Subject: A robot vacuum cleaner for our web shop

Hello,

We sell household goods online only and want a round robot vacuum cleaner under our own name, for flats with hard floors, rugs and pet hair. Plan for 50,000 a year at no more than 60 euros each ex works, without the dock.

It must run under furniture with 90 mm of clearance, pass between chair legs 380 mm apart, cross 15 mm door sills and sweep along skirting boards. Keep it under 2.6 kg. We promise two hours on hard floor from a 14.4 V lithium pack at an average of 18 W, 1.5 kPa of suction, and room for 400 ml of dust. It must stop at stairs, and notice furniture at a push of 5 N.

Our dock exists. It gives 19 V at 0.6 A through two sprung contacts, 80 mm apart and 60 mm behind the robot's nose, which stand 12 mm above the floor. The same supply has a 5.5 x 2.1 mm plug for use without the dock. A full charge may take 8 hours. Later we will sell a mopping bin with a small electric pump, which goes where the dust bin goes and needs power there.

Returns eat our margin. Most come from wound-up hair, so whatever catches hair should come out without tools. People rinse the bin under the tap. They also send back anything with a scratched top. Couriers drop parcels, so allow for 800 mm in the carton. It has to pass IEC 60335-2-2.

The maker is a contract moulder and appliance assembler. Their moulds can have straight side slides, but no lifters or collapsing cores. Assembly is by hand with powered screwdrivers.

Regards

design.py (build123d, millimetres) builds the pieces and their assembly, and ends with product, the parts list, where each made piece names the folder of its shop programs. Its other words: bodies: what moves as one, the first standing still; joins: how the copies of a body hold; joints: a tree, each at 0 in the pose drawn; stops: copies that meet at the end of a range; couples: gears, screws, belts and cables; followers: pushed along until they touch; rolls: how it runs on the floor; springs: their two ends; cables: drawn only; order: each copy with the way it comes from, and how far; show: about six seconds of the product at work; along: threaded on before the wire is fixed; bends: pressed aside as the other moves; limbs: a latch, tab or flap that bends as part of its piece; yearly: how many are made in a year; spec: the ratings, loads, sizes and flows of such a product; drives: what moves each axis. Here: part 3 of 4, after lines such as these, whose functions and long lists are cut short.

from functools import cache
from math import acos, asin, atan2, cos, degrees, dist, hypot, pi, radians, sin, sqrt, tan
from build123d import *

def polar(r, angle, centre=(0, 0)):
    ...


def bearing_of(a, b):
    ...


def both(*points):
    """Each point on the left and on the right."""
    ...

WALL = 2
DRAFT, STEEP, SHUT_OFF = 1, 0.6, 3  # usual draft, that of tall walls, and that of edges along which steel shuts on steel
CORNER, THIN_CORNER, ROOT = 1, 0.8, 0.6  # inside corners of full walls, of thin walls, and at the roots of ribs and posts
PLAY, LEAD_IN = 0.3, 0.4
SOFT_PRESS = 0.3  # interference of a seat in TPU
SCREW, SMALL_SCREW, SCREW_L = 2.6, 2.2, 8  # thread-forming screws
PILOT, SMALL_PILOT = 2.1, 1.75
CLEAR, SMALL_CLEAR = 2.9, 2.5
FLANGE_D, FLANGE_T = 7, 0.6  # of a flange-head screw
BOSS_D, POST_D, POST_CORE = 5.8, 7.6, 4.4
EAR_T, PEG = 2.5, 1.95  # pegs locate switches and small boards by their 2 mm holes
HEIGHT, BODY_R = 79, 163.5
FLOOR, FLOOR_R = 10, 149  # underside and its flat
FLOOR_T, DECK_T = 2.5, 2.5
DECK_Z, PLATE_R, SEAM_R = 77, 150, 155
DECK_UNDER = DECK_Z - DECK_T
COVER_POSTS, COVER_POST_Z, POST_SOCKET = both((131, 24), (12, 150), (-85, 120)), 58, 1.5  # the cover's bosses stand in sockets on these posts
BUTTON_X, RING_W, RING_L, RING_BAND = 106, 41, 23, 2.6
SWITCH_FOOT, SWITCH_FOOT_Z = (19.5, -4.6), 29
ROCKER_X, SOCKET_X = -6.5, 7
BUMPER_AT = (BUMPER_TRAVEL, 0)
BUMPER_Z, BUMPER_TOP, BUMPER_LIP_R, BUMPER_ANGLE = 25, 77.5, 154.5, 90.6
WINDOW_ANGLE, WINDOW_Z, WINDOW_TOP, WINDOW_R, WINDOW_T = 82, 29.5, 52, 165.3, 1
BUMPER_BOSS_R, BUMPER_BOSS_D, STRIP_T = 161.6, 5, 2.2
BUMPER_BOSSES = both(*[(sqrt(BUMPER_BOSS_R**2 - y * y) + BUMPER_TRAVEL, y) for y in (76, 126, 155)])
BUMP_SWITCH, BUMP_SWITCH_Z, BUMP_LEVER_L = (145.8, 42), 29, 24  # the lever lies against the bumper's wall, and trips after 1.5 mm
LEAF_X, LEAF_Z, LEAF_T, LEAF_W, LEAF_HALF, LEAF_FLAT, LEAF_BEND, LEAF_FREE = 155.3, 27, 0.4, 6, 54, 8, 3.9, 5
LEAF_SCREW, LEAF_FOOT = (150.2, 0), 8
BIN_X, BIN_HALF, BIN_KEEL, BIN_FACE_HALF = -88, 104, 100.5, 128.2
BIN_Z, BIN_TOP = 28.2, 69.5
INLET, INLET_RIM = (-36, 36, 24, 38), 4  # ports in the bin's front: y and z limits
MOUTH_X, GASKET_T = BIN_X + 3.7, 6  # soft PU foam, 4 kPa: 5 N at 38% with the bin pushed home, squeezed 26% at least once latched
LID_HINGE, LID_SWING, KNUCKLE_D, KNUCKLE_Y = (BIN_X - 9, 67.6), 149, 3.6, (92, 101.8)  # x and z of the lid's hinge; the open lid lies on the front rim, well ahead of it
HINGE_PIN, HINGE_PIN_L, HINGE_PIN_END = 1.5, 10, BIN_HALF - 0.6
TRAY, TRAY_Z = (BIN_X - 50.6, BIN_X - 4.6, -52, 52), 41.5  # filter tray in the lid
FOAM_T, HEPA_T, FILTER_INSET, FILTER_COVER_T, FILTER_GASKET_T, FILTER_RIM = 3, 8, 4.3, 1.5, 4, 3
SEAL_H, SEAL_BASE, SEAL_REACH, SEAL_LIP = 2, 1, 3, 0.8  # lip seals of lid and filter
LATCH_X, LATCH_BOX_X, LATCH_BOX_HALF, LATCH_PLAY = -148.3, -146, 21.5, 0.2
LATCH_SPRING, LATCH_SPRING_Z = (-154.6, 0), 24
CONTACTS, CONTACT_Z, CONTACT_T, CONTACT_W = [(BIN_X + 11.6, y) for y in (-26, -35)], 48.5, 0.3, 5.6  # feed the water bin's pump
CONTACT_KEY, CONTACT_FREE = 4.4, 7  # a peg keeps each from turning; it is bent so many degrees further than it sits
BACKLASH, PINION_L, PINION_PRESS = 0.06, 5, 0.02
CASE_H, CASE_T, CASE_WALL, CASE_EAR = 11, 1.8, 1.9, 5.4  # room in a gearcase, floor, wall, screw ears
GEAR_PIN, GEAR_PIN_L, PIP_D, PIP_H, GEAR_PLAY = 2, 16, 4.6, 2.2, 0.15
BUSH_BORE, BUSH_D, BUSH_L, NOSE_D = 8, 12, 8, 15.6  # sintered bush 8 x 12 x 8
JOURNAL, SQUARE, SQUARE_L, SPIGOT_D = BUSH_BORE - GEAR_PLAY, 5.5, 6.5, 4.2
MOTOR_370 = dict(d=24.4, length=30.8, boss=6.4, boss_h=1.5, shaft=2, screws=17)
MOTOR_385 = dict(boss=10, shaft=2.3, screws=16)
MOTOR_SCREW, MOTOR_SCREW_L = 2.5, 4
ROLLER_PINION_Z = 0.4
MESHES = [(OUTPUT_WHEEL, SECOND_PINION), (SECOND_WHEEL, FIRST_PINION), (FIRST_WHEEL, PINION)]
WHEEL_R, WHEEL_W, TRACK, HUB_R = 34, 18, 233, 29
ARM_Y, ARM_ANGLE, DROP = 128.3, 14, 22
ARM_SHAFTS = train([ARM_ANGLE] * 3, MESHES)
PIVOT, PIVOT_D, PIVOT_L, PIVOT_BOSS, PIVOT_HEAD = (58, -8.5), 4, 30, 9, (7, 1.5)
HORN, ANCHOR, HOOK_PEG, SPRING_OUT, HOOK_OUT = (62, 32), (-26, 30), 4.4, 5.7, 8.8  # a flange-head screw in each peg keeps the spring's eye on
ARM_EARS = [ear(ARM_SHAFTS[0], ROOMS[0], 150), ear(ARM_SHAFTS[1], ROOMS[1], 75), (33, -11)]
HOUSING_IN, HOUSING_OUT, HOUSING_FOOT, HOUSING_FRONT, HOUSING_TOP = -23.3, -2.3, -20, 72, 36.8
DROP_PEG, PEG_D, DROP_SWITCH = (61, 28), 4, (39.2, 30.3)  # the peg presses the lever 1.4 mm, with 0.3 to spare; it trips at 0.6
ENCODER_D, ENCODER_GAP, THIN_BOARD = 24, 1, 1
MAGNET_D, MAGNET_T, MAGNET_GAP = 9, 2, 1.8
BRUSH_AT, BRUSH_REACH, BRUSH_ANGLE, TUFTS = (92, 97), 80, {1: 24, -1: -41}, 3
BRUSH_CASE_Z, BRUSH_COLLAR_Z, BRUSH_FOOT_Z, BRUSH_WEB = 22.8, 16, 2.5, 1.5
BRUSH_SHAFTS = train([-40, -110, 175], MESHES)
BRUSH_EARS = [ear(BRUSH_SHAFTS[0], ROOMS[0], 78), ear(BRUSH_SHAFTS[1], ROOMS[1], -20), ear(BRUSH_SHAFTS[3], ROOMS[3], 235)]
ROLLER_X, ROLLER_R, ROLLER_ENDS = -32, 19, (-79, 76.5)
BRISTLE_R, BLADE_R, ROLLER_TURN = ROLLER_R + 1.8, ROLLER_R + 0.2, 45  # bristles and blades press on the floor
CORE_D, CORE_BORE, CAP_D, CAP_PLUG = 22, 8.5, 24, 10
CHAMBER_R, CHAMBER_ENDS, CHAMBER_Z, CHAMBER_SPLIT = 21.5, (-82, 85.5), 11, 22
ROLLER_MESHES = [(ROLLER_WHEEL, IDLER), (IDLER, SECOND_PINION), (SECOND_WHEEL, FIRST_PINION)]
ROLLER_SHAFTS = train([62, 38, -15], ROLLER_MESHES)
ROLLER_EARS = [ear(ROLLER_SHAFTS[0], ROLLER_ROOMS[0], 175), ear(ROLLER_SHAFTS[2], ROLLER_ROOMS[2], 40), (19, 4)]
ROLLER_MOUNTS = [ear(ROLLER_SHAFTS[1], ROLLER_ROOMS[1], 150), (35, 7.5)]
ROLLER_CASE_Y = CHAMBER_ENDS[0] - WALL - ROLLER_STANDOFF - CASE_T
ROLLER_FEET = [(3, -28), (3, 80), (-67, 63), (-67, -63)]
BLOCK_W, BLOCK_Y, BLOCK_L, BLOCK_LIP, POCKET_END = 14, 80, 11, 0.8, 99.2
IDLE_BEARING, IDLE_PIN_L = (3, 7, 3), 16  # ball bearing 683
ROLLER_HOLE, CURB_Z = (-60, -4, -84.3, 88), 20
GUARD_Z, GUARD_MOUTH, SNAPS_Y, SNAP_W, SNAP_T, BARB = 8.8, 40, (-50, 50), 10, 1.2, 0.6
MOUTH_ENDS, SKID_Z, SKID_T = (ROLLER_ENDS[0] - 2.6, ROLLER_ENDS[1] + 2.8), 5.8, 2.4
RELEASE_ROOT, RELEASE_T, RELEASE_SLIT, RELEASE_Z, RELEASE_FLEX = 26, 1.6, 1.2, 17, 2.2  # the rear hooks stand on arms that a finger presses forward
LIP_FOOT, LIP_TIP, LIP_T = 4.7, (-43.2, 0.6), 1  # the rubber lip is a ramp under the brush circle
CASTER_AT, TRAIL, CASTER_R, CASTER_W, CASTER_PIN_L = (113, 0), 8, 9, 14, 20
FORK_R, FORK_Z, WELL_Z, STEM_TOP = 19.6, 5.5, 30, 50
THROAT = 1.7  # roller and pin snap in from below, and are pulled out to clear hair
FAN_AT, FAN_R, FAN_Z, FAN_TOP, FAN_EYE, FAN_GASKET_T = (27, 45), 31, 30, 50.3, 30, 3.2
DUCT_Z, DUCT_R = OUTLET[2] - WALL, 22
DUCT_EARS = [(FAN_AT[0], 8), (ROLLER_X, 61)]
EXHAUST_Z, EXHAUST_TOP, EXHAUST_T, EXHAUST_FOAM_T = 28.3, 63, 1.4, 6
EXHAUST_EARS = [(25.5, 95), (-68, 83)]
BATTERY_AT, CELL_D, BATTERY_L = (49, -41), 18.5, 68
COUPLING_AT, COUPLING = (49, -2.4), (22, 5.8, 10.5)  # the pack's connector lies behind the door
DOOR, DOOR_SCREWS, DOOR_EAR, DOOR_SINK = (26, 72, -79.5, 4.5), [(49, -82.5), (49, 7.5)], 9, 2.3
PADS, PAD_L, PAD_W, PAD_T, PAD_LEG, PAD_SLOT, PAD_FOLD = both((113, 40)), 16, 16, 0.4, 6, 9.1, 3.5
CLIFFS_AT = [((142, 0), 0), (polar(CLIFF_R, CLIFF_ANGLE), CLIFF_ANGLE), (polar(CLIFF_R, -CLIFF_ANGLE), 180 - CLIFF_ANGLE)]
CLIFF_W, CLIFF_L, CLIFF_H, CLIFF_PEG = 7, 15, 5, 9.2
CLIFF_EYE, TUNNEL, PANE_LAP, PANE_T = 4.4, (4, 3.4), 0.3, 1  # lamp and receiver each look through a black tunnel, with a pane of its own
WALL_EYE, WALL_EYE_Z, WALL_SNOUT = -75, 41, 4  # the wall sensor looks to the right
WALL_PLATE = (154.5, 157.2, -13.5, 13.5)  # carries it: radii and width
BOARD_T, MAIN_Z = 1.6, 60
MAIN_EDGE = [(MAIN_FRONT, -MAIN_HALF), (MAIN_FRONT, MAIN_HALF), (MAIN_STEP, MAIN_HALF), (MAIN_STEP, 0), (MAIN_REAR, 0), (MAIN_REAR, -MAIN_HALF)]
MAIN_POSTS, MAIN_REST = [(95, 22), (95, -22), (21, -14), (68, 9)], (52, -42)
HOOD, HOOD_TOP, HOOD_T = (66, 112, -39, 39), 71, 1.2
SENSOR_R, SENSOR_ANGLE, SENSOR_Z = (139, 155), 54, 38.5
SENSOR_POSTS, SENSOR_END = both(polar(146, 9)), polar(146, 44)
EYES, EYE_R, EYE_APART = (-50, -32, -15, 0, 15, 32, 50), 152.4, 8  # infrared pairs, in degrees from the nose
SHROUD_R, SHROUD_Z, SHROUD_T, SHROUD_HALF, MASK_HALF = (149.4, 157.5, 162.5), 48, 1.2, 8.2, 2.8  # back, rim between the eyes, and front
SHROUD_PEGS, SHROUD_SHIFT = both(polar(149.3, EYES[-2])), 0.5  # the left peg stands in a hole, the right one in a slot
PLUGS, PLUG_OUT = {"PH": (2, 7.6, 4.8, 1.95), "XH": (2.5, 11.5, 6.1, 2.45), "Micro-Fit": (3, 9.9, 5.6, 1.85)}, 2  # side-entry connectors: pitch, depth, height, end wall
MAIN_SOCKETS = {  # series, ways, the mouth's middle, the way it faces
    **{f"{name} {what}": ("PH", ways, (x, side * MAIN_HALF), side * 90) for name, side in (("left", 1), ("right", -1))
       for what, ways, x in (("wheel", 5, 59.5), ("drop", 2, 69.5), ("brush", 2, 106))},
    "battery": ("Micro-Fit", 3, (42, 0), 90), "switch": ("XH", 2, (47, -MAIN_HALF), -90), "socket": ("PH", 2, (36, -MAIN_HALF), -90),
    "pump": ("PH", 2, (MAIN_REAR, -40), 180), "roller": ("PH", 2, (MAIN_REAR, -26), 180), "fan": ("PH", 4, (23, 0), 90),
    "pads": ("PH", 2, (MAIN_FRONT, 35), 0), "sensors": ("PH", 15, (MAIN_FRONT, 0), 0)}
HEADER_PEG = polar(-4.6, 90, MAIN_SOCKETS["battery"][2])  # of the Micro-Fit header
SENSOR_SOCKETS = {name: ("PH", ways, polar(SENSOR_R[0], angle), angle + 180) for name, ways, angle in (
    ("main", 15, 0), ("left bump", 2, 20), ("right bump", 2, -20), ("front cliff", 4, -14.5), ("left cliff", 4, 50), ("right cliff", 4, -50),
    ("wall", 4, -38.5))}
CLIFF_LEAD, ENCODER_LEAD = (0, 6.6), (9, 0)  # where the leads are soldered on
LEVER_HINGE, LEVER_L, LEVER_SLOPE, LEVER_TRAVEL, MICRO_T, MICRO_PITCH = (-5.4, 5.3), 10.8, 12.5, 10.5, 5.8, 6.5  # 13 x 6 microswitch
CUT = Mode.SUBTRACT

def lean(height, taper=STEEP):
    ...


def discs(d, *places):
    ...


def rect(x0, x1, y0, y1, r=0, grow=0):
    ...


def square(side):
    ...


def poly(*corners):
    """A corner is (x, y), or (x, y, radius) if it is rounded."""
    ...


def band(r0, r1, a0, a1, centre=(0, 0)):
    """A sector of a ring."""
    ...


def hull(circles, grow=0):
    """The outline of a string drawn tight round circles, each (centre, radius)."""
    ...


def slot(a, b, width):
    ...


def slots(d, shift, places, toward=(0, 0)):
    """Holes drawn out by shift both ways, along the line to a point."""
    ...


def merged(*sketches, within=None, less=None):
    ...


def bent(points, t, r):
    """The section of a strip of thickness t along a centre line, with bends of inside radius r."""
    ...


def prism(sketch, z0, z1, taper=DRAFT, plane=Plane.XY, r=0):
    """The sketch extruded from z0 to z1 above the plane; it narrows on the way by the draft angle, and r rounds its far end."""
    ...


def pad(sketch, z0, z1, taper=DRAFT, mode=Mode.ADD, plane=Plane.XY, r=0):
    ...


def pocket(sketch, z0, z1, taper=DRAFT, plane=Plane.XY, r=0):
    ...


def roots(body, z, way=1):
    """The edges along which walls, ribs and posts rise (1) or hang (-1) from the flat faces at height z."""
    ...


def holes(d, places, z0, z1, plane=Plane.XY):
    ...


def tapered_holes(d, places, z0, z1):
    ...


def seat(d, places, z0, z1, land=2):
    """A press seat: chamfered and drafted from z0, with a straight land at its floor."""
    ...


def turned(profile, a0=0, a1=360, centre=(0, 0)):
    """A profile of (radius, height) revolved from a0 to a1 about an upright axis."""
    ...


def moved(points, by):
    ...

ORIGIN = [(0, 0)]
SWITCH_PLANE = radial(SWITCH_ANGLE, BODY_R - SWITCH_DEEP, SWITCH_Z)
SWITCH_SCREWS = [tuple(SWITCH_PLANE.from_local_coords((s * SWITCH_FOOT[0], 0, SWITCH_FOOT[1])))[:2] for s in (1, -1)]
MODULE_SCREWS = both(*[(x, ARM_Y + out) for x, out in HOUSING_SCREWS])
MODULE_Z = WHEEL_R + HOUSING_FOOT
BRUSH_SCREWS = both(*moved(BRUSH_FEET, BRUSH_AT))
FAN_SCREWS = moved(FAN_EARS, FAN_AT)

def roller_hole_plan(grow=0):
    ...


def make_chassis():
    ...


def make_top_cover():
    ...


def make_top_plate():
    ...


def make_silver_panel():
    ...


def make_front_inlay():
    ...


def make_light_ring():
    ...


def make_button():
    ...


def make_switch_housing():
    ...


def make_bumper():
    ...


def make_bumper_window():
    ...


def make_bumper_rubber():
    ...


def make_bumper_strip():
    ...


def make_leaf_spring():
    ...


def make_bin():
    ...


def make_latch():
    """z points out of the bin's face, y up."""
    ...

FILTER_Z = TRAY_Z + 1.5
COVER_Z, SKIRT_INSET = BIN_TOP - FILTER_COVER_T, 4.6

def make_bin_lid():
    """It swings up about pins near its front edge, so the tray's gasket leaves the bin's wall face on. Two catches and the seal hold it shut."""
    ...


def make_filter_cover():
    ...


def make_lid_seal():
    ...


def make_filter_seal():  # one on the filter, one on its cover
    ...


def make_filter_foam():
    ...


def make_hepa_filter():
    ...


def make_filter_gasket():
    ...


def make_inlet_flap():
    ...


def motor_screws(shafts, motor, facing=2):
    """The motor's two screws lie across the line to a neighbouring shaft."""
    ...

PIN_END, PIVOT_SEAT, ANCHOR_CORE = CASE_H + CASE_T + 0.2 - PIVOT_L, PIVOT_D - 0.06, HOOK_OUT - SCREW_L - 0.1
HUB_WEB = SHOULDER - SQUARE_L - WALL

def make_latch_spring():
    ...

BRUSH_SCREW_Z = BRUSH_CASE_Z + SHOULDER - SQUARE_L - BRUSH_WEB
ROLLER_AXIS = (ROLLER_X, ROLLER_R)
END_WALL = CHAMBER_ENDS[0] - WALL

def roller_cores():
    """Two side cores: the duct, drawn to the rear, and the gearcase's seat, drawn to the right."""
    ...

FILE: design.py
@cache
def make_roller_housing():
    outer, split_z, end = CHAMBER_R + WALL, CHAMBER_SPLIT, CHAMBER_ENDS[1] + WALL
    half = sqrt(outer**2 - (split_z - ROLLER_R) ** 2)
    plan = rect(ROLLER_X - half, ROLLER_X + half, END_WALL - 1, end)
    block = (ROLLER_X - BLOCK_W / 2, ROLLER_X + BLOCK_W / 2, CHAMBER_ENDS[1] - 3, POCKET_END - 0.3)
    (rear_x, rear_z), (front_x, front_z) = moved(ROLLER_MOUNTS, ROLLER_AXIS)
    keys = moved(CONTACTS, (CONTACT_KEY, 0))
    with BuildPart() as chamber:
        pad(merged(discs(2 * CHAMBER_R, ROLLER_AXIS), rect(ROLLER_X - CHAMBER_R, ROLLER_X + CHAMBER_R, CHAMBER_Z, ROLLER_R)), -100, 100, 0, plane=Plane.XZ)
        pad(rect(ROLLER_X - CHAMBER_R, ROLLER_X + CHAMBER_R, CHAMBER_ENDS[0] - 0.2, CHAMBER_ENDS[1] + 0.2), CHAMBER_Z, 45, STEEP, Mode.INTERSECT)
        fillet(chamber.edges().filter_by(lambda edge: edge.center().Z > CHAMBER_Z and edge.length < 100), CORNER)  # round both ends
    with BuildPart() as housing:
        pad(discs(2 * outer, ROLLER_AXIS), -100, 100, 0, plane=Plane.XZ)
        pad(plan, split_z, 45, STEEP, Mode.INTERSECT)
        pad(merged(plan, rect(*block, 0, 2.3)), split_z, CHAMBER_Z, STEEP)
        pad(rect(*block, 0, 2.3), split_z, ROLLER_R + BLOCK_W / 2 + WALL)
        with BuildPart():  # the gearcase is screwed to it
            pad(poly((ROLLER_X - half + 1, split_z), (front_x + 4, split_z), (front_x + 4, front_z + 3.4), (front_x - 7, front_z + 4.5), (rear_x + 3, rear_z + 3.6), (rear_x - 3.6, rear_z + 3.6)),
                -END_WALL + 1, -END_WALL - 3, 0, plane=Plane.XZ)
            pad(rect(-70, 20, END_WALL - 2, END_WALL + WALL + 0.1), split_z, 56, STEEP, Mode.INTERSECT)
        pad(rect(MOUTH_X - 1, ROLLER_X - 8, INLET[0] - WALL, INLET[1] + WALL), split_z, INLET[3] + WALL, STEEP)
        fillet(housing.edges(Select.NEW), CORNER)
        cove = (ROLLER_X - half - CORNER + 0.05, split_z - CORNER)  # under the duct
        pad(merged(rect(cove[0], cove[0] + WALL, cove[1], split_z), less=discs(2 * CORNER, cove)), INLET[0] - WALL, INLET[1] + WALL, 0, plane=Plane.XZ)
        for z in (INLET[3] + INLET_RIM, INLET[2] - INLET_RIM):  # the gasket's flange
            pad(rect(MOUTH_X - 1, MOUTH_X + WALL, INLET[0] - INLET_RIM, INLET[1] + INLET_RIM), split_z, z, STEEP)
        pad(merged(*[slot(foot, (ROLLER_X + (half - 4) * (1 if foot[0] > ROLLER_X else -1), foot[1]), 7.4) for foot in ROLLER_FEET]), split_z, split_z + EAR_T, 0)
        pad(discs(BOSS_D + 0.2, DUCT_EARS[1]), ROLLER_R + CHAMBER_R, DUCT_Z, STEEP)
        pad(merged(*[hull([(place, CASE_EAR / 2), (key, PEG / 2 + 0.4)]) for place, key in zip(CONTACTS, keys)]), INLET[3] + 1, CONTACT_Z, STEEP)
        pad(discs(PEG, *keys), CONTACT_Z, CONTACT_Z + 0.9, 0)
        add(chamber.part, mode=CUT)
        pocket(rect(*block, THIN_CORNER, 0.3), CHAMBER_Z, ROLLER_R + BLOCK_W / 2 + 0.1, STEEP, r=ROOT)
        for core in roller_cores():
            add(core, mode=CUT)
        holes(CLEAR, ROLLER_FEET, split_z, split_z + EAR_T)
        tapered_holes(PILOT, DUCT_EARS[1:], DUCT_Z, ROLLER_R + outer)
        tapered_holes(SMALL_PILOT, CONTACTS, CONTACT_Z, INLET[3] + WALL)
    return housing.part


MOUTH_REAR, RELEASE_X, RELEASE_END = ROLLER_X - GUARD_MOUTH / 2, ROLLER_HOLE[0] + PLAY, SNAPS_Y[1] + SNAP_W / 2
BARB_TOP = CURB_Z + BARB + 0.5


def make_roller_guard():
    """Two fingers press the rear hooks free; the guard then swings down off its front hooks. Its skids close the mouth's ends, and lift the gearcase over sills."""
    top, front = CHAMBER_Z, ROLLER_HOLE[1] - PLAY
    plan = merged(roller_hole_plan(-PLAY), within=rect(-100, 0, END_WALL, 120))
    skid = poly((RELEASE_X + 2, GUARD_Z), (ROLLER_X - 18, SKID_Z, 4), (ROLLER_X + 14, SKID_Z, 4), (front - 3, GUARD_Z))
    with BuildPart() as guard:
        pad(plan, top, GUARD_Z, STEEP)
        for y0, y1 in ((END_WALL, MOUTH_ENDS[0] + 1), (MOUTH_ENDS[1] - 1, MOUTH_ENDS[1] + SKID_T)):
            add(prism(skid, -y0, -y1, 0, Plane.XZ) & prism(plan, top, SKID_Z, STEEP))
        pocket(poly((front - 3, GUARD_Z), (front, GUARD_Z), (front, FLOOR)), -100, 100, 0, Plane.XZ)  # the leading edge is a ramp
        pocket(rect(MOUTH_REAR, MOUTH_REAR + GUARD_MOUTH, *MOUTH_ENDS, 2), SKID_Z, top, STEEP)
        pocket(rect(RELEASE_X, front, *MOUTH_ENDS), SKID_Z, GUARD_Z, STEEP)
        pad(rect(ROLLER_X - 5, ROLLER_X + 5, BLOCK_Y + 1, BLOCK_Y + BLOCK_L), top, ROLLER_R - BLOCK_W / 2, 0)  # holds the bearing block up
        pad(rect(ROLLER_X - 5, ROLLER_X + 5, BLOCK_Y + BLOCK_L + 0.1, BLOCK_Y + BLOCK_L + 2.1), top, ROLLER_R)  # and keeps it from sliding
        for s in (1, -1):
            slit = RELEASE_X + RELEASE_T
            pocket(merged(rect(slit, slit + RELEASE_SLIT, s * RELEASE_ROOT, s * (RELEASE_END + RELEASE_SLIT)), rect(RELEASE_X - 1, slit, s * RELEASE_END, s * (RELEASE_END + RELEASE_SLIT))), GUARD_Z, top, 0)
            pad(rect(RELEASE_X, slit, s * (RELEASE_ROOT - 4), s * (RELEASE_END - SNAP_W + 1)), top, RELEASE_Z, STEEP)
        for wall, way, under in ((ROLLER_HOLE[0], 1, [(-BARB, CURB_Z + 0.1), (PLAY - 0.1, CURB_Z + 0.1)]), (ROLLER_HOLE[1], -1, [(-BARB, CURB_Z + BARB + 0.1), (PLAY - 0.1, CURB_Z - 0.1)])):
            hook = [(PLAY, top), (PLAY + SNAP_T + 0.1, top), (PLAY + SNAP_T - 0.15, CURB_Z + 3), (0.6, CURB_Z + 3), (-BARB, BARB_TOP), *under]
            for y in SNAPS_Y:
                add(prism(poly(*[(wall + way * x, z) for x, z in hook]), -y - SNAP_W, SNAP_W - y, 0, Plane.XZ)
                    & prism(rect(wall - 3, wall + 3, y - SNAP_W / 2, y + SNAP_W / 2), top, CURB_Z + 3, SHUT_OFF))
    return guard.part


LIP_L = MOUTH_ENDS[1] - MOUTH_ENDS[0] - 2 * PLAY


def lip_section():
    x, z = LIP_TIP
    return poly((MOUTH_REAR - LIP_FOOT, GUARD_Z), (MOUTH_REAR - LIP_FOOT, GUARD_Z - LIP_T), (MOUTH_REAR - LIP_T / 2, GUARD_Z - LIP_T), (x - 0.4, z - 0.4), (x, z), (MOUTH_REAR, GUARD_Z))


def make_floor_lip():
    with BuildPart() as lip:
        extrude(lip_section(), LIP_L, dir=(0, 0, 1))
    return lip.part


ROLLER_L = ROLLER_ENDS[1] - ROLLER_ENDS[0]
KEY_R, KEY_W, KEY_H, NECK_W = 7, 4.4, 1.8, 2.2  # the T-slots of the core


def key_section(grow=0):
    return merged(rect(KEY_R, KEY_R + KEY_H, -KEY_W / 2, KEY_W / 2, 0, grow), rect(KEY_R + 1, CORE_D / 2 + 0.5, -NECK_W / 2, NECK_W / 2, 0, grow))


def core_section():
    return merged(discs(CORE_D), less=merged(square(CORE_BORE), *[key_section().rotate(Axis.Z, a) for a in range(0, 360, 90)]))


def blade_section():
    return merged(key_section(-0.05), poly((CORE_D / 2, -1.05), (BLADE_R, -0.5), (BLADE_R, 0.5), (CORE_D / 2, 1.05)))


def make_roller_core():
    with BuildPart() as core:
        extrude(core_section(), ROLLER_L)
    return core.part


def make_roller_blade():
    with BuildPart() as blade:
        extrude(blade_section(), ROLLER_L)
    return blade.part


def make_bristle_strip():
    count = 26
    with BuildPart() as strip:
        extrude(key_section(-0.05), ROLLER_L)
        with Locations(*[Location((CORE_D / 2, 0, ROLLER_L * (k + 0.5) / count), (0, 90, 0)) for k in range(count)]):
            Cone(1, 1.8, BRISTLE_R - CORE_D / 2, align=(Align.CENTER, Align.CENTER, Align.MIN))
    return strip.part


def roller_cap():
    with BuildPart() as cap:
        pad(discs(CAP_D), -WALL, 0, 0)
        pad(square(CORE_BORE - 0.1), 0, 3, 0)
        pad(square(CORE_BORE - 0.1), 3, CAP_PLUG)
    return cap.part


def make_drive_cap():
    with BuildPart() as cap:
        add(roller_cap())
        pocket(square(SQUARE + 0.3), -WALL, CAP_PLUG - 1.5, STEEP)
    return cap.part


def make_idle_cap():
    nose = ROLLER_ENDS[1] - BLOCK_Y + PLAY
    with BuildPart() as cap:
        add(roller_cap())
        pad(discs(5.4), -WALL, nose)
        tapered_holes(IDLE_BEARING[0] + 0.05 + 2 * lean(CAP_PLUG - nose), ORIGIN, CAP_PLUG, nose)
    return cap.part


def make_bearing_block():
    _, outside, width = IDLE_BEARING
    with BuildPart() as block:
        pad(rect(-BLOCK_W / 2, BLOCK_W / 2, -BLOCK_W / 2, BLOCK_W / 2, 2), -BLOCK_LIP, BLOCK_L, STEEP)
        holes(outside - 0.8, ORIGIN, -BLOCK_LIP, 0)  # a soft lip keeps the bearing in
        holes(outside - SOFT_PRESS, ORIGIN, 0, width)
        pocket(discs(outside - 1.2), width, BLOCK_L - WALL)
    return block.part

# ---------------------------------------------------------------- caster
FORK_TOP = WELL_Z - 0.2
STEM_SEAT = STEM_TOP + 0.2 - PIVOT_L


def fork_pocket():
    return prism(rect(-FORK_R - 2, CASTER_R + 1 - TRAIL, -CASTER_W / 2 - 0.4, CASTER_W / 2 + 0.4, 1.2), FORK_Z, 2 * CASTER_R + 0.7, STEEP, r=THIN_CORNER)


def fork_keyholes():
    mouth = [(THROAT / 2, CASTER_R), (THROAT / 2, CASTER_R - 1.2), (GEAR_PIN / 2 + LEAD_IN, FORK_Z)]
    section = merged(discs(GEAR_PIN + 0.04, (0, CASTER_R)), poly(*mouth, *[(-x, z) for x, z in mouth[::-1]]))
    return prism(section.translate((-TRAIL, 0)), -CASTER_PIN_L / 2 - 0.2, CASTER_PIN_L / 2 + 0.2, 0, Plane.XZ)


def make_caster_fork():
    """Its 35 degree cone rides up a threshold."""
    bowl = lambda inset: turned(poly((0, FORK_Z + inset), (FORK_R - 8 - 0.3 * inset, FORK_Z + inset, 4 - inset), (FORK_R - 0.3 - inset, FORK_Z + 5.4 + 0.5 * inset, 3 - inset),
                                     (FORK_R - inset, FORK_TOP - 1), (0, FORK_TOP - 1)))
    with BuildSketch() as stem:  # its boss, and a rib to the front
        add(merged(discs(8.6), rect(0, FORK_R, -0.9, 0.9)))
        fillet(stem.vertices().filter_by_position(Axis.X, 0, FORK_R / 2), CORNER)
    with BuildPart() as hollow:
        add(bowl(1.6))
        pocket(stem.sketch, FORK_Z, FORK_TOP, STEEP)
        pocket(rect(-TRAIL - CASTER_R - 1, CASTER_R + 1 - TRAIL, -CASTER_W / 2 - 0.4, CASTER_W / 2 + 0.4, 2.8, 1.6), FORK_Z, STEM_SEAT, STEEP, r=THIN_CORNER + 1.6)
        fillet(hollow.edges().filter_by_position(Axis.Z, FORK_Z, FORK_TOP - 2), ROOT)
        pocket(rect(-TRAIL - 2.4, -TRAIL + 2.4, -FORK_R, FORK_R), FORK_Z, CASTER_R + 2.4)
    with BuildPart() as fork:
        add(bowl(0))
        add(hollow.part, mode=CUT)
        pad(discs(8), FORK_TOP - 1, FORK_TOP, 0)
        add(fork_pocket(), mode=CUT)
        seat(PIVOT_SEAT, ORIGIN, FORK_TOP, STEM_SEAT, 6)
        add(fork_keyholes(), mode=CUT)
    return fork.part


def make_caster_roller():
    half, bore = CASTER_W / 2, GEAR_PIN / 2 + 0.1
    with BuildPart() as roller:
        with BuildSketch(Plane.XZ):
            with BuildLine():
                ThreePointArc((CASTER_R - 1.8, -half), (CASTER_R, 0), (CASTER_R - 1.8, half))
                Polyline((CASTER_R - 1.8, half), (5.6, half), (5.4, 1), (2.8, 1), (2.6, half), (bore, half), (bore, -half), (2.6, -half), (2.8, -1), (5.4, -1), (5.6, -half), (CASTER_R - 1.8, -half))
            make_face()
        revolve(axis=Axis.Z)
    return roller.part


# ---------------------------------------------------------------- electrics
def pad_line(folded):
    top = FLOOR_T + PAD_T / 2
    leg = [(PAD_SLOT, top), (PAD_SLOT + PAD_FOLD, top)] if folded else [(PAD_SLOT, top + PAD_FOLD - 0.26)]
    return [*[(-x, z) for x, z in leg[::-1]], (-PAD_SLOT, -PAD_T / 2), (PAD_SLOT, -PAD_T / 2), *leg]


def make_charging_pad(folded=True):
    with BuildPart() as contact:
        pad(rect(-PAD_L / 2, PAD_L / 2, -PAD_W / 2, PAD_W / 2, 1.5), -PAD_T, 0, 0)
        pad(bent(pad_line(folded), PAD_T, PAD_T), -PAD_LEG / 2, PAD_LEG / 2, 0, plane=Plane.XZ)
    return contact.part


CLIFF_PEGS = both((0, CLIFF_PEG))
CLIFF_EDGE = (-4.6, 4.6, -CLIFF_PEG - 2.6, CLIFF_PEG + 2.6)


CLIFF_EYES = both((0, CLIFF_EYE))


def tunnel_plan(places, grow=0):
    return merged(*[rect(-TUNNEL[0] / 2, TUNNEL[0] / 2, y - TUNNEL[1] / 2, y + TUNNEL[1] / 2, 0.5 + grow, grow) for _, y in places])


def eye_housing(face):
    """Black: no light passes from lamp to receiver but by way of what they look at. face: where its snout ends."""
    with BuildPart() as housing:
        pad(rect(-CLIFF_W / 2, CLIFF_W / 2, -CLIFF_L / 2, CLIFF_L / 2, 1, -0.05), FLOOR_T, face, STEEP)
        pad(rect(-CLIFF_W / 2 - 1, CLIFF_W / 2 + 1, -CLIFF_PEG - 1.5, CLIFF_PEG + 1.5, 1), FLOOR_T, CLIFF_H, 0)
        pocket(tunnel_plan(CLIFF_EYES), FLOOR_T, CLIFF_H, 0)
        pocket(tunnel_plan(CLIFF_EYES, lean(FLOOR_T - face)), face, FLOOR_T, STEEP)
        pocket(rect(-TUNNEL[0] / 2, TUNNEL[0] / 2, -1.6, 1.6, 0.5), CLIFF_H, face + 1.2)  # room for the resistors
        pad(discs(PEG, *CLIFF_PEGS), CLIFF_H, CLIFF_H + THIN_BOARD + 0.5, 0)
    return housing.part


def make_cliff_housing():
    with BuildPart() as housing:
        add(eye_housing(0))
        pocket(tunnel_plan(CLIFF_EYES, PANE_LAP + 0.05), 0, PANE_T, 0)
    return housing.part


def make_cliff_pane():
    with BuildPart() as pane:
        pad(tunnel_plan(ORIGIN, PANE_LAP), 0, PANE_T, 0)
    return pane.part


def make_wall_sensor_housing():
    return eye_housing(-WALL_SNOUT)


def shroud_cells():
    back, _, front = SHROUD_R
    return merged(*[rect(back, front, -SHROUD_HALF, SHROUD_HALF).rotate(Axis.Z, angle) for angle in EYES], discs(PEG + 0.6, *SHROUD_PEGS))


def shroud_rooms(grow=0):
    """Two in each cell, parted by a fin whose head hides the lamp's image in the window from the receiver."""
    back, _, front = SHROUD_R
    rear, head, out = back + SHROUD_T - grow, front - SHROUD_T + grow, front + SHROUD_T
    fin, mask, side = SHROUD_T / 2 - grow, MASK_HALF - grow, SHROUD_HALF - SHROUD_T + grow
    corners = [(rear, fin, THIN_CORNER), (head, fin, THIN_CORNER), (head, mask, 0), (out, mask, 0), (out, side, 0), (rear, side, THIN_CORNER)]
    pair = merged(poly(*corners), poly(*[(x, -y, r) for x, y, r in corners[::-1]]))
    return merged(*[pair.rotate(Axis.Z, angle) for angle in EYES])


def make_sensor_shroud():
    """Round each infrared pair a black cell."""
    back, rim, front = SHROUD_R
    foot, roof = SENSOR_Z + BOARD_T, SHROUD_Z + SHROUD_T
    with BuildPart() as bridges:
        pad(discs(2 * (front + WALL)), SHROUD_Z, roof, 0)
        pad(shroud_cells(), SHROUD_Z, foot, STEEP)
        fillet(roots(bridges, SHROUD_Z, -1), ROOT)
        pad(band(back + 0.5, rim, EYES[0], EYES[-1]), foot, roof, 0, Mode.INTERSECT)
    with BuildPart() as shroud:
        pad(shroud_cells(), SHROUD_Z, roof, 0)
        pad(shroud_cells(), SHROUD_Z, foot, STEEP)
        add(bridges.part)
        pocket(shroud_rooms(lean(SHROUD_Z - foot)), foot, SHROUD_Z, STEEP, r=ROOT)
        pad(discs(PEG, *SHROUD_PEGS), foot, SENSOR_Z, 0)
    return shroud.part


def bare_board(outline, t, *drilled):
    with BuildPart() as board:
        extrude(outline, t)
        for d, places in drilled:
            holes(d, places, 0, t)
    return board.part


def make_main_board():
    return bare_board(poly(*[(*p, 2) for p in MAIN_EDGE]), BOARD_T, (CLEAR, MAIN_POSTS), (3, [HEADER_PEG]))


def make_sensor_board():
    left, right = SHROUD_PEGS
    outline = merged(band(*SENSOR_R, -SENSOR_ANGLE, SENSOR_ANGLE), less=slots(2, SHROUD_SHIFT, [right], left))
    return bare_board(outline, BOARD_T, (CLEAR, SENSOR_POSTS), (SMALL_CLEAR, both(SENSOR_END)), (2, [left]))


def make_cliff_board():
    return bare_board(rect(*CLIFF_EDGE), THIN_BOARD, (2, CLIFF_PEGS))


MOTOR_TABS = both((0, 9))
MOTOR_TAB_D = 1.2


def make_encoder_board():
    return bare_board(discs(ENCODER_D), THIN_BOARD, (3, ORIGIN), (MOTOR_TAB_D + 0.2, MOTOR_TABS))


WHEEL_LEADS = [(-2, 1.1, "red rubber"), (0, 1.6, "grey rubber"), (2, 1.1, "black rubber")]  # pitches aside, diameter, finish
CAP_MOUTH, NOZZLE_L, NOZZLE_W = -ENCODER_GAP - 3, 4, 3.8
NOZZLE_HOLES = [(ENCODER_LEAD[0], aside * PLUGS["PH"][0]) for aside, _, _ in WHEEL_LEADS]


def make_encoder_cap():
    """A soft cap keeps dust off the magnet; its nozzle relieves the leads. z = 0 is the underside of the board."""
    bore, mouth, roof = MOTOR_370["d"] - SOFT_PRESS, CAP_MOUTH, MAGNET_BACK
    with BuildPart() as cap:
        pad(discs(bore + 2.6), mouth, roof + HOOD_T)
        holes(bore, ORIGIN, mouth, -ENCODER_GAP)
        pad(slot(NOZZLE_HOLES[0], NOZZLE_HOLES[-1], NOZZLE_W), roof + HOOD_T, roof + NOZZLE_L)
        pocket(discs(bore), -ENCODER_GAP, THIN_BOARD)
        pocket(discs(ENCODER_D - 1.4), THIN_BOARD, roof)
        for place, (_, d, _) in zip(NOZZLE_HOLES, WHEEL_LEADS):
            holes(d, [place], roof, roof + NOZZLE_L)
    return cap.part


def make_cable_tie():
    """Drawn tight round the cap's nozzle and cut off, it squeezes the nozzle on to the leads."""
    ends, inside, foot = (NOZZLE_HOLES[0], NOZZLE_HOLES[-1]), NOZZLE_W - 0.1, MAGNET_BACK + HOOD_T
    near = ENCODER_LEAD[0] - inside / 2
    with BuildPart() as tie:
        pad(slot(*ends, inside + 2), foot, foot + 2.5, 0)
        pad(rect(near - 4.6, near - 0.5, -2.5, 2.5, 0.5), foot, foot + 4.7, 0)
        pocket(slot(*ends, inside), foot, foot + 2.5, 0)
    return tie.part


def make_board_cover():
    foot = MAIN_Z + BOARD_T
    with BuildPart() as hood:
        pad(rect(*HOOD, 6), HOOD_TOP - 4, HOOD_TOP)
        pocket(rect(*HOOD, 6 - HOOD_T, -HOOD_T), HOOD_TOP - 4, HOOD_TOP - HOOD_T)
        pad(discs(8.4, *MAIN_POSTS[:2]), HOOD_TOP - HOOD_T, foot)
        pocket(discs(6.2, *MAIN_POSTS[:2]), HOOD_TOP, foot + HOOD_T)
        holes(CLEAR, MAIN_POSTS[:2], foot, foot + HOOD_T)
        holes(7, [(BUTTON_X, 0)], HOOD_TOP, HOOD_TOP - HOOD_T)
    return hood.part


def make_battery():
    half = CELL_D / 2
    with BuildPart() as pack:  # four 18650 cells and their protection board in a sleeve
        pad(rect(-CELL_D, CELL_D, 0, 2 * CELL_D, half - 0.5), -BATTERY_L / 2, BATTERY_L / 2, 0, plane=Plane.XZ)
    return pack.part


def make_battery_connector():
    """Keyed plug and socket, mated."""
    length, width, high = COUPLING
    with BuildPart() as connector:
        pad(rect(-length / 2, length / 2, -width / 2, width / 2, 0.5), 0, high, 0)
        pocket(merged(rect(3, 3.4, -width, width), less=rect(0, length, 0.8 - width / 2, width / 2 - 0.8)), 0, high, 0)
    return connector.part


def make_battery_foam():
    with BuildPart() as foam:
        pad(rect(-10, 10, -25, 25, 2), 0, 3, 0)
    return foam.part


# ---------------------------------------------------------------- bought parts
def motor_can(motor, encoder=False):
    d, length = motor["d"], motor["length"]
    with BuildPart() as can:
        pad(discs(d), -length, 0, 0)
        fillet(can.edges().sort_by(Axis.Z)[-1], 0.8)
        pocket(merged(discs(d + 1), less=discs(d - 0.5)), 3.6 - length, 4 - length, 0)  # seam of the brush cap
        pad(discs(motor["boss"]), 0, motor["boss_h"], 0)
        if encoder:
            pad(discs(6.4), -length, -length - ENCODER_GAP, 0)
        pad(discs(MOTOR_TAB_D, *MOTOR_TABS), -length, -length - 3, 0)
        holes(motor["shaft"] + 0.06, ORIGIN, motor["boss_h"], -length - 2 if encoder else 2 - length)
        holes(MOTOR_SCREW, [(s * motor["screws"] / 2, 0) for s in (1, -1)], 0, -3)
    return can.part


def motor_shaft(motor, length, tail):
    with BuildPart() as shaft:
        pad(discs(motor["shaft"]), -motor["length"] - tail, length, 0)
        pad(discs(motor["shaft"] + PINION_PRESS), length - PINION_L, length, 0)
        chamfer(shaft.edges().group_by(Axis.Z)[-1], 0.2)
    return shaft.part


MAGNET_BACK = ENCODER_GAP + THIN_BOARD + MAGNET_GAP + MAGNET_T


def ring(bore, outside, width):
    with BuildPart() as part:
        pad(merged(discs(outside), less=discs(bore)), 0, width, 0)
    return part.part


def make_bush():
    with BuildPart() as bush:
        add(ring(BUSH_BORE, BUSH_D, BUSH_L))
        chamfer(bush.edges().filter_by(GeomType.CIRCLE), 0.3)
    return bush.part


def dowel(d, length):
    with BuildPart() as pin:
        pad(discs(d), 0, length, 0)
        chamfer(pin.edges().filter_by(GeomType.CIRCLE), 0.2)
    return pin.part


def pan_screw(d, length, point):
    """point: the length of the tip's cone."""
    head, high = (1.9 if point > 0.5 else 2) * d, 0.83 * d
    with BuildPart() as screw:
        add(turned(poly((0, -length), (max(d / 2 - point, 0.1 * d), -length), (d / 2, point - length), (d / 2, 0), (head / 2, 0), (head / 2, 0.5 * high), (0.33 * head, high), (0, high))))
        pocket(merged(rect(-0.5 * d, 0.5 * d, -0.11 * d, 0.11 * d), rect(-0.11 * d, 0.11 * d, -0.5 * d, 0.5 * d)), high, 0.45 * high, 0)
    return screw.part


def make_flange_screw():
    with BuildPart() as screw:
        add(pan_screw(SMALL_SCREW, SCREW_L, 1.7))
        pad(discs(FLANGE_D), 0, FLANGE_T, 0)
    return screw.part


def make_switch_case():
    with BuildPart() as case:
        pad(rect(-6.4, 6.4, -1.5, 5, 0.4), 0, MICRO_T, 0)
        holes(2, [(s * MICRO_PITCH / 2, 0) for s in (1, -1)], 0, MICRO_T)
        holes(1.3, [LEVER_HINGE], 1.2, MICRO_T - 1.2)
        pad(merged(*[rect(x - 0.25, x + 0.25, -5, -1.5) for x in (-5.08, 0, 5.08)]), 2.3, 3.5, 0)  # terminals
    return case.part


def make_switch_lever(length):
    """About its hinge, lying level."""
    with BuildPart() as lever:
        pad(merged(discs(1.2), rect(0, length, -0.15, 0.15)), 1.3, MICRO_T - 1.3, 0)
    return lever.part


def make_charge_socket():
    with BuildPart() as socket:  # takes a 5.5 x 2.1 barrel plug
        pad(discs(10), 0, 2, 0)
        pad(discs(8), 0, -8, 0)
        pad(discs(6.5), -8, -13, 0)
        pocket(merged(discs(5.8), less=discs(2)), 2, -7, 0)
    return socket.part


def make_socket_nut():
    with BuildPart() as nut:
        with BuildSketch():
            RegularPolygon(6.5, 6, major_radius=False, rotation=30)
            Circle(4, mode=CUT)
        extrude(amount=4)
    return nut.part


@cache
def make_connector(series, ways):
    """A side-entry header with its keyed plug in it; the lead leaves toward +x."""
    pitch, deep, high, end = PLUGS[series]
    half = (ways - 1) * pitch / 2 + end
    with BuildPart() as connector:
        pad(rect(-deep, 0, -half, half), 0, high, 0)
        pocket(rect(-3, 0, 1.6 - half, half - 1.6), high, high - 0.6, 0)  # keyway
        pad(rect(0, PLUG_OUT, 0.3 - half, half - 0.3), 0.4, high - 0.4, 0)
    return connector.part


ROLLER_MOTOR_D = 27.7  # can diameter
ROLLER_MOTOR_BODY = 37.8  # length of the can and its end cap
ROLLER_MOTOR_CAP = 5.5  # length of the end cap
ROLLER_MOTOR_TABS = 5  # length of the terminals behind it
ROLLER_MOTOR_SHAFT_L = CASE_T + ROLLER_PINION_Z + PINION_L  # shaft's end from the front, flush with the pinion
ROLLER_MOTOR_BOSS_H = 2  # boss height


def make_roller_motor():
    top = Align.CENTER, Align.CENTER, Align.MAX
    with BuildPart() as motor:
        pad(discs(ROLLER_MOTOR_D), ROLLER_MOTOR_CAP - ROLLER_MOTOR_BODY, 0, 0)
        fillet(motor.faces().sort_by(Axis.Z)[-1].edges(), 0.9)  # the can is drawn from sheet
        pad(discs(ROLLER_MOTOR_D - 1), -ROLLER_MOTOR_BODY, ROLLER_MOTOR_CAP - ROLLER_MOTOR_BODY, 0)  # plastic end cap
        Cylinder(MOTOR_385["boss"] / 2, ROLLER_MOTOR_BOSS_H, align=(Align.CENTER, Align.CENTER, Align.MIN))
        Cylinder(MOTOR_385["shaft"] / 2 + 0.02, 2 * ROLLER_MOTOR_BOSS_H + 2, mode=Mode.SUBTRACT)
        with Locations((0, 0, -ROLLER_MOTOR_BODY)):
            Cylinder(MOTOR_385["boss"] / 2, ROLLER_MOTOR_TABS / 2, align=top)  # rear bearing
        with Locations((-ROLLER_MOTOR_D * 0.33, 0, -ROLLER_MOTOR_BODY), (ROLLER_MOTOR_D * 0.33, 0, -ROLLER_MOTOR_BODY)):
            Box(0.4, ROLLER_MOTOR_D * 0.1, ROLLER_MOTOR_TABS, align=top)  # terminals
        holes(MOTOR_SCREW, [(s * MOTOR_385["screws"] / 2, 0) for s in (1, -1)], 0, -3)
    return motor.part


def make_roller_motor_shaft():
    with BuildPart() as shaft:
        with Locations((0, 0, -ROLLER_MOTOR_BOSS_H - 0.9)):
            Cylinder(MOTOR_385["shaft"] / 2, ROLLER_MOTOR_SHAFT_L + ROLLER_MOTOR_BOSS_H + 0.9, align=(Align.CENTER, Align.CENTER, Align.MIN))
        chamfer(shaft.edges().group_by(Axis.Z)[-1], 0.2)
    return shaft.part


ROCKER_SWITCH_L = 15  # rim length, in front of the panel
ROCKER_SWITCH_W = 10.5  # rim width
ROCKER_SWITCH_RIM = 1.5  # rim thickness
ROCKER_SWITCH_CUT_L = 13.5  # cut-out length
ROCKER_SWITCH_CUT_W = 8.5  # cut-out width
ROCKER_SWITCH_PANEL_MIN = 0.8  # thinnest panel
ROCKER_SWITCH_PANEL_MAX = 2  # thickest panel
ROCKER_SWITCH_DEPTH = 10.5  # body depth behind the panel's front, without the tabs
ROCKER_SWITCH_TILT = 11  # tilt of the rocker to either side
ROCKER_SWITCH_TAB_W = 2.8  # width of the push-on tabs
ROCKER_SWITCH_TAB_L = 6  # length of the tabs
ROCKER_SWITCH_TABS = [[0, 0], [5, 0]]  # tabs' places, x and y


def make_rocker_switch_housing():
    with BuildPart() as housing:
        with Locations((0, 0, ROCKER_SWITCH_RIM / 2)):
            Box(ROCKER_SWITCH_L, ROCKER_SWITCH_W, ROCKER_SWITCH_RIM)
        fillet(housing.edges().filter_by(Axis.Z), 1)
        chamfer(housing.faces().sort_by(Axis.Z)[-1].edges(), 0.5)
        with Locations((0, 0, -ROCKER_SWITCH_DEPTH / 2)):
            Box(ROCKER_SWITCH_CUT_L - 0.3, ROCKER_SWITCH_CUT_W - 0.3, ROCKER_SWITCH_DEPTH)
        with BuildSketch(Plane.XZ):  # snap wedges at both ends; their slopes take every panel thickness
            end = ROCKER_SWITCH_CUT_L / 2 - 0.2
            Polygon((end, -ROCKER_SWITCH_PANEL_MIN), (end + 0.75, -ROCKER_SWITCH_PANEL_MAX - 0.4), (end, -ROCKER_SWITCH_DEPTH * 0.65), align=None)
            mirror(about=Plane.YZ)
        extrude(amount=ROCKER_SWITCH_CUT_W * 0.22, both=True)
        with Locations((0, 0, -2.5 - ROCKER_SWITCH_L / 10)):  # well for the rocker
            Box(ROCKER_SWITCH_CUT_L - 2.3, ROCKER_SWITCH_CUT_W - 1.7, ROCKER_SWITCH_L, align=(Align.CENTER, Align.CENTER, Align.MIN), mode=Mode.SUBTRACT)
        with Locations(Location((0, 0, ROCKER_SWITCH_RIM / 2), (90, 0, 0))):
            Cylinder(0.65, ROCKER_SWITCH_CUT_W - 0.8, mode=Mode.SUBTRACT)  # the rocker's pivots snap in here
        with Locations(*[(x, y, -ROCKER_SWITCH_DEPTH - ROCKER_SWITCH_TAB_L / 2) for x, y in ROCKER_SWITCH_TABS]):
            Box(0.8, ROCKER_SWITCH_TAB_W, ROCKER_SWITCH_TAB_L)
        with Locations(*[Location((x, y, -ROCKER_SWITCH_DEPTH - ROCKER_SWITCH_TAB_L * 0.6), (0, 90, 0)) for x, y in ROCKER_SWITCH_TABS]):
            Cylinder(ROCKER_SWITCH_TAB_W / 7, 2, mode=Mode.SUBTRACT)
    return housing.part


def make_rocker_switch_rocker():
    r, slope = ROCKER_SWITCH_CUT_L / 2 - 1.3, tan(radians(ROCKER_SWITCH_TILT))
    top = ROCKER_SWITCH_RIM / 2 + 0.3  # height of the V's bottom above the pivot
    with BuildPart() as level:
        with BuildSketch(Plane.XZ):
            Circle(r)
            Polygon((0, top), (r, top + r * slope), (r, -2), (-r, -2), (-r, top + r * slope), align=None, mode=Mode.INTERSECT)
        extrude(amount=ROCKER_SWITCH_CUT_W / 2 - 1, both=True)
        with Locations(Location((0, 0, 0), (90, 0, 0))):
            Cylinder(0.6, ROCKER_SWITCH_CUT_W - 0.9)
        with BuildSketch(Plane(Location((0.55 * r, 0, top + 0.55 * r * slope), (0, -ROCKER_SWITCH_TILT, 0)))):
            Rectangle(r * 0.4, 0.6)  # I: on
        extrude(amount=-0.2, mode=Mode.SUBTRACT)
        with BuildSketch(Plane(Location((-0.55 * r, 0, top + 0.55 * r * slope), (0, ROCKER_SWITCH_TILT, 0)))):
            Circle(r * 0.2)  # O: off
            Circle(r * 0.2 - 0.5, mode=Mode.SUBTRACT)
        extrude(amount=-0.2, mode=Mode.SUBTRACT)
    with BuildPart() as rocker:
        with Locations(Location((0, 0, ROCKER_SWITCH_RIM / 2), (0, -ROCKER_SWITCH_TILT, 0))):
            add(level.part)
    return rocker.part


TACT_SWITCH_W = 6  # body, both ways
TACT_SWITCH_H = 9.5  # height of the button's top over the board
TACT_SWITCH_HB = 3.5  # height of the body over the board
TACT_SWITCH_BUTTON = 3.5  # button diameter
TACT_SWITCH_PY = 4.5  # terminals apart along y
TACT_SWITCH_LEG = 0.7  # terminal width
TACT_SWITCH_SPAN = 9  # width over the terminals


def make_tact_switch_body():
    side = TACT_SWITCH_W / 2
    leg = [(side - 0.3, 1), (side - 0.3, 1.3), (side + 0.7, 1.3), (side + 0.7, 0.3), (TACT_SWITCH_SPAN / 2, 0.3), (TACT_SWITCH_SPAN / 2, 0), (side + 0.4, 0), (side + 0.4, 1)]
    with BuildPart() as body:
        with Locations((0, 0, (TACT_SWITCH_HB - 0.4) / 2)):
            Box(TACT_SWITCH_W, TACT_SWITCH_W, TACT_SWITCH_HB - 0.4)
        with Locations((0, 0, TACT_SWITCH_HB - 0.2)):
            Box(TACT_SWITCH_W - 0.3, TACT_SWITCH_W - 0.3, 0.4)  # the steel cover
        with Locations(*[(s * 0.38 * TACT_SWITCH_W, t * 0.38 * TACT_SWITCH_W, TACT_SWITCH_HB + 0.1) for s in (-1, 1) for t in (-1, 1)]):
            Cylinder(0.07 * TACT_SWITCH_W, 0.2)  # the pegs that rivet it on
        with Locations((0, 0, TACT_SWITCH_HB)):
            Cylinder(TACT_SWITCH_BUTTON / 2 + 0.1, 2.6, mode=Mode.SUBTRACT)
        for y in (-TACT_SWITCH_PY / 2, TACT_SWITCH_PY / 2):
            with BuildSketch(Plane.XZ.offset(y)):
                with BuildLine():
                    Polyline(*leg, close=True)
                make_face()
                mirror(about=Plane.YZ)
            extrude(amount=TACT_SWITCH_LEG / 2, both=True)
    return body.part


def make_tact_switch_button():
    with BuildPart() as button:
        with Locations((0, 0, TACT_SWITCH_HB - 0.8)):
            Cylinder(TACT_SWITCH_BUTTON / 2, TACT_SWITCH_H - TACT_SWITCH_HB + 0.8, align=(Align.CENTER, Align.CENTER, Align.MIN))
        chamfer(button.faces().sort_by(Axis.Z)[-1].edges(), 0.15)
    return button.part


# ---------------------------------------------------------------- places
SIDES = (1, -1)
SIDE_NAME = {1: "left", -1: "right"}
OVER = Location((0, 0, 0), (180, 0, 0))


def at(point, z=0, angle=0):
    return Location((*point, z), (0, 0, angle))


def facing(origin, z_dir, x_dir=(1, 0, 0)):
    return Plane(origin, x_dir=x_dir, z_dir=z_dir).location


def flipped(points, sign):
    return [(x, sign * y) for x, y in points]


class Gearbox:
    """Places of what a gearcase holds. hand: -1 in a mirrored case; turn: the output's angle as drawn."""

    def __init__(self, frame, hand, shafts, meshes, ears, motor, turn=0, motor_on_cover=False):
        self.frame, self.shafts, self.turns = frame, flipped(shafts, hand), [turn]
        for (a, b), here, there in zip(meshes, self.shafts, self.shafts[1:]):  # each gear's teeth fall in its neighbour's gaps
            line = bearing_of(here, there)
            self.turns.append(line + 180 + 180 / b[1] - (self.turns[-1] - line) * a[1] / b[1])
        screws = flipped(motor_screws(shafts, motor, 1 if motor_on_cover else 2), hand)
        way = OVER if motor_on_cover else Location()
        self.motor = frame * at(self.shafts[3], CASE_H + CASE_T if motor_on_cover else -CASE_T, bearing_of(*screws)) * way
        self.motor_screws = [frame * at(p, CASE_H if motor_on_cover else 0) * way for p in screws]
        self.cover_screws = [frame * at(p, CASE_H + CASE_T) for p in flipped(ears, hand)]
        self.pins = [frame * at(p, (CASE_H - GEAR_PIN_L) / 2) for p in self.shafts[1:3]]

    def gear(self, k, z=0):
        return self.frame * at(self.shafts[k], z, self.turns[k])

    def axis(self, k):
        return list(self.gear(k).position)


WHEEL_BOX = {s: Gearbox(facing((0, s * ARM_Y, WHEEL_R), (0, s, 0)), -s, ARM_SHAFTS, MESHES, ARM_EARS, MOTOR_370) for s in SIDES}
BRUSH_BOX = {s: Gearbox(at((BRUSH_AT[0], s * BRUSH_AT[1]), BRUSH_CASE_Z), s, BRUSH_SHAFTS, MESHES, BRUSH_EARS, MOTOR_370, BRUSH_ANGLE[s], True) for s in SIDES}
ROLLER_BOX = Gearbox(facing((ROLLER_X, ROLLER_CASE_Y, ROLLER_R), (0, -1, 0)), 1, ROLLER_SHAFTS, ROLLER_MESHES, ROLLER_EARS, MOTOR_385, ROLLER_TURN)
TWINS = [*WHEEL_BOX.values(), *BRUSH_BOX.values()]
BOXES = [*TWINS, ROLLER_BOX]


def on_module(side, point, out):
    """A point of the wheel module, in the robot's frame."""
    return [point[0], side * (ARM_Y + out), WHEEL_R + point[1]]


def on_roller(y, way=1):
    return facing((ROLLER_X, y, ROLLER_R), (0, way, 0)) * at((0, 0), 0, -way * ROLLER_TURN)


def across(x):
    return Plane.YZ.offset(x).location


def between(x0, x1, t):
    """A gasket is drawn at its free thickness, in the middle of its gap."""
    return across((x0 + x1 - t) / 2)


BRUSH_HUBS = [at((BRUSH_AT[0], s * BRUSH_AT[1]), 0, BRUSH_ANGLE[s]) for s in SIDES]
CLIFFS = [at(place, FLOOR, angle) for place, angle in CLIFFS_AT]
WALL_SENSOR = (facing((*polar(WALL_PLATE[0] + lean(WALL_EYE_Z - FLOOR), WALL_EYE), WALL_EYE_Z), (*polar(-1, WALL_EYE), 0), (0, 0, -1))
               * Location((0, 0, 0), (0, -STEEP, 0)) * at((0, 0), -FLOOR_T))
CLIFF_BOARDS = [place * at((0, 0), CLIFF_H + THIN_BOARD) * OVER for place in (*CLIFFS, WALL_SENSOR)]
ENCODER_BOARDS = [box.motor * at((0, 0), -MOTOR_370["length"] - ENCODER_GAP) * OVER for box in WHEEL_BOX.values()]
MICROSWITCHES = [  # the two drop switches, then the two bump switches
    *[facing(on_module(s, DROP_SWITCH, HOUSING_IN + MICRO_T * (s > 0)), (0, -1, 0), (0, 0, -1)) for s in SIDES],
    *[facing((BUMP_SWITCH[0], s * BUMP_SWITCH[1], BUMP_SWITCH_Z + MICRO_T * (s > 0)), (0, 0, -s), (0, s, 0)) for s in SIDES]]
LEVERS = [place * at(LEVER_HINGE, 0, LEVER_SLOPE) for place in MICROSWITCHES]
SPRING_ENDS = {s: [on_module(s, polar(HOOK_PEG / 2, bearing_of(a, b), a), SPRING_OUT) for a, b in ((ANCHOR, HORN), (HORN, ANCHOR))] for s in SIDES}
ROCKER_PLACE = SWITCH_PLANE.location * at((ROCKER_X, 0), 0, 90)
ROCKER_PIVOT = ROCKER_PLACE * at((0, 0), ROCKER_SWITCH_RIM / 2)
SOCKET_PLACE = SWITCH_PLANE.location * at((SOCKET_X, 0))
MAIN_TOP, SENSOR_TOP = MAIN_Z + BOARD_T, SENSOR_Z + BOARD_T
CONNECTORS = [((series, ways), at(mouth, z, angle), board) for sockets, z, board in ((MAIN_SOCKETS, MAIN_TOP, "Main board-1"), (SENSOR_SOCKETS, SENSOR_TOP, "Sensor board-1"))
              for series, ways, mouth, angle in sockets.values()]
FLAP_X = BIN_X - WALL + 0.1 - lean(BIN_TOP)

SCREWS = {
    "left module": [at(p, MODULE_Z - 1.7) * OVER for p in MODULE_SCREWS[::2]],
    "right module": [at(p, MODULE_Z - 1.7) * OVER for p in MODULE_SCREWS[1::2]],
    "brush cases": [at(p, BRUSH_CASE_Z - CASE_T + EAR_T) for p in BRUSH_SCREWS],
    "roller housing": [at(p, CHAMBER_SPLIT + EAR_T) for p in ROLLER_FEET],
    "fan": [at(p, FAN_Z + WALL) for p in FAN_SCREWS],
    "duct": [at(p, DUCT_Z + WALL) for p in DUCT_EARS],
    "exhaust": [at(p, EXHAUST_TOP + EXHAUST_T) for p in EXHAUST_EARS],
    "switch housing": [at(p, SWITCH_FOOT_Z + EAR_T) for p in SWITCH_SCREWS],
    "leaf": [at(LEAF_SCREW, LEAF_Z + LEAF_T)],
    "sensor board": [at(p, SENSOR_TOP) for p in SENSOR_POSTS],
    "main board": [at(p, MAIN_TOP) for p in MAIN_POSTS[2:]],
    "board cover": [at(p, MAIN_TOP + HOOD_T) for p in MAIN_POSTS[:2]],
    "top cover": [at(p, COVER_POST_Z - WALL) * OVER for p in COVER_POSTS],
    "door": [at(p, FLOOR + DOOR_SINK) * OVER for p in DOOR_SCREWS]}

SMALL_SCREWS = {
    **{f"cover {k}": box.cover_screws for k, box in enumerate(BOXES, 1)},
    **{f"hub {k}": [box.frame * at((0, 0), HUB_WEB) * OVER] for k, box in enumerate(WHEEL_BOX.values(), 1)},
    "brushes": [at(p, BRUSH_SCREW_Z) * OVER for p in both(BRUSH_AT)],
    "roller drive": [facing((x, END_WALL + WALL + 0.1 - lean(z - CHAMBER_SPLIT), z), (0, 1, 0)) for x, z in moved(ROLLER_MOUNTS, ROLLER_AXIS)],
    "sensor board": [at(p, SENSOR_TOP) for p in both(SENSOR_END)],
    "contacts": [at(p, CONTACT_Z + CONTACT_T) for p in CONTACTS],
    "bumper": [at(p, BUMPER_Z - STRIP_T) * OVER for p in BUMPER_BOSSES]}


def copies(part, places):
    return [place * part for place in places]


def connectors(*kind):
    return copies(make_connector(*kind), [place for other, place, _ in CONNECTORS if other == kind])


if __name__ == "__main__":
    assembly = Compound(children=[
        Location() * make_chassis(),  # Chassis-1
        Location() * make_top_cover(),  # Top cover-1
        Location((0, 0, DECK_Z)) * make_top_plate(),  # Top plate-1
        Location((0, 0, DECK_Z)) * make_silver_panel(),  # Silver panel-1
        Location((0, 0, DECK_Z)) * make_front_inlay(),  # Front inlay-1
        Location((BUTTON_X, 0, DECK_UNDER)) * make_light_ring(),  # Light ring-1
        Location((BUTTON_X, 0, HEIGHT)) * make_button(),  # Button-1
        SWITCH_PLANE.location * make_switch_housing(),  # Switch housing-1
        ROCKER_PLACE * make_rocker_switch_housing(),  # Power switch-1
        ROCKER_PIVOT * Location((0, 0, 0), (0, 2 * ROCKER_SWITCH_TILT, 0)) * at((0, 0), -ROCKER_SWITCH_RIM / 2) * make_rocker_switch_rocker(),  # Rocker-1
        SOCKET_PLACE * make_charge_socket(),  # Charge socket-1
        SOCKET_PLACE * Location((0, 0, -5.6)) * make_socket_nut(),  # Socket nut-1
        Location() * make_bumper(),  # Bumper-1
        at(BUMPER_AT, WINDOW_Z) * make_bumper_window(),  # Bumper window-1
        at(BUMPER_AT, BUMPER_Z) * make_bumper_rubber(),  # Bumper rubber-1
        Location((0, 0, BUMPER_Z - STRIP_T)) * make_bumper_strip(),  # Bumper strip-1
        Location((0, 0, LEAF_Z)) * make_leaf_spring(),  # Leaf spring-1
        Location() * make_bin(),  # Bin-1
        Location() * make_bin_lid(),  # Bin lid-1
        *copies(dowel(HINGE_PIN, HINGE_PIN_L), [facing((LID_HINGE[0], s * HINGE_PIN_END, LID_HINGE[1]), (0, -s, 0)) for s in SIDES]),  # Hinge pin
        Location() * make_lid_seal(),  # Lid seal-1
        Location() * make_filter_cover(),  # Filter cover-1
        Location((0, 0, FILTER_Z)) * make_filter_foam(),  # Filter foam-1
        Location((0, 0, FILTER_Z + FOAM_T)) * make_hepa_filter(),  # HEPA filter-1
        *copies(make_filter_seal(), [at((0, 0), z - SEAL_H) for z in (FILTER_Z + FOAM_T + HEPA_T, COVER_Z)]),  # Filter seal
        between(TRAY[1], BIN_X - WALL, FILTER_GASKET_T) * make_filter_gasket(),  # Filter gasket-1
        Location((FLAP_X, 0, 0), (0, STEEP, 0)) * across(-0.5) * make_inlet_flap(),  # Inlet flap-1
        facing((LATCH_X, 0, 0), (-1, 0, 0), (0, -1, 0)) * make_latch(),  # Latch-1
        at(LATCH_SPRING, LATCH_SPRING_Z) * make_latch_spring(),  # Latch spring-1
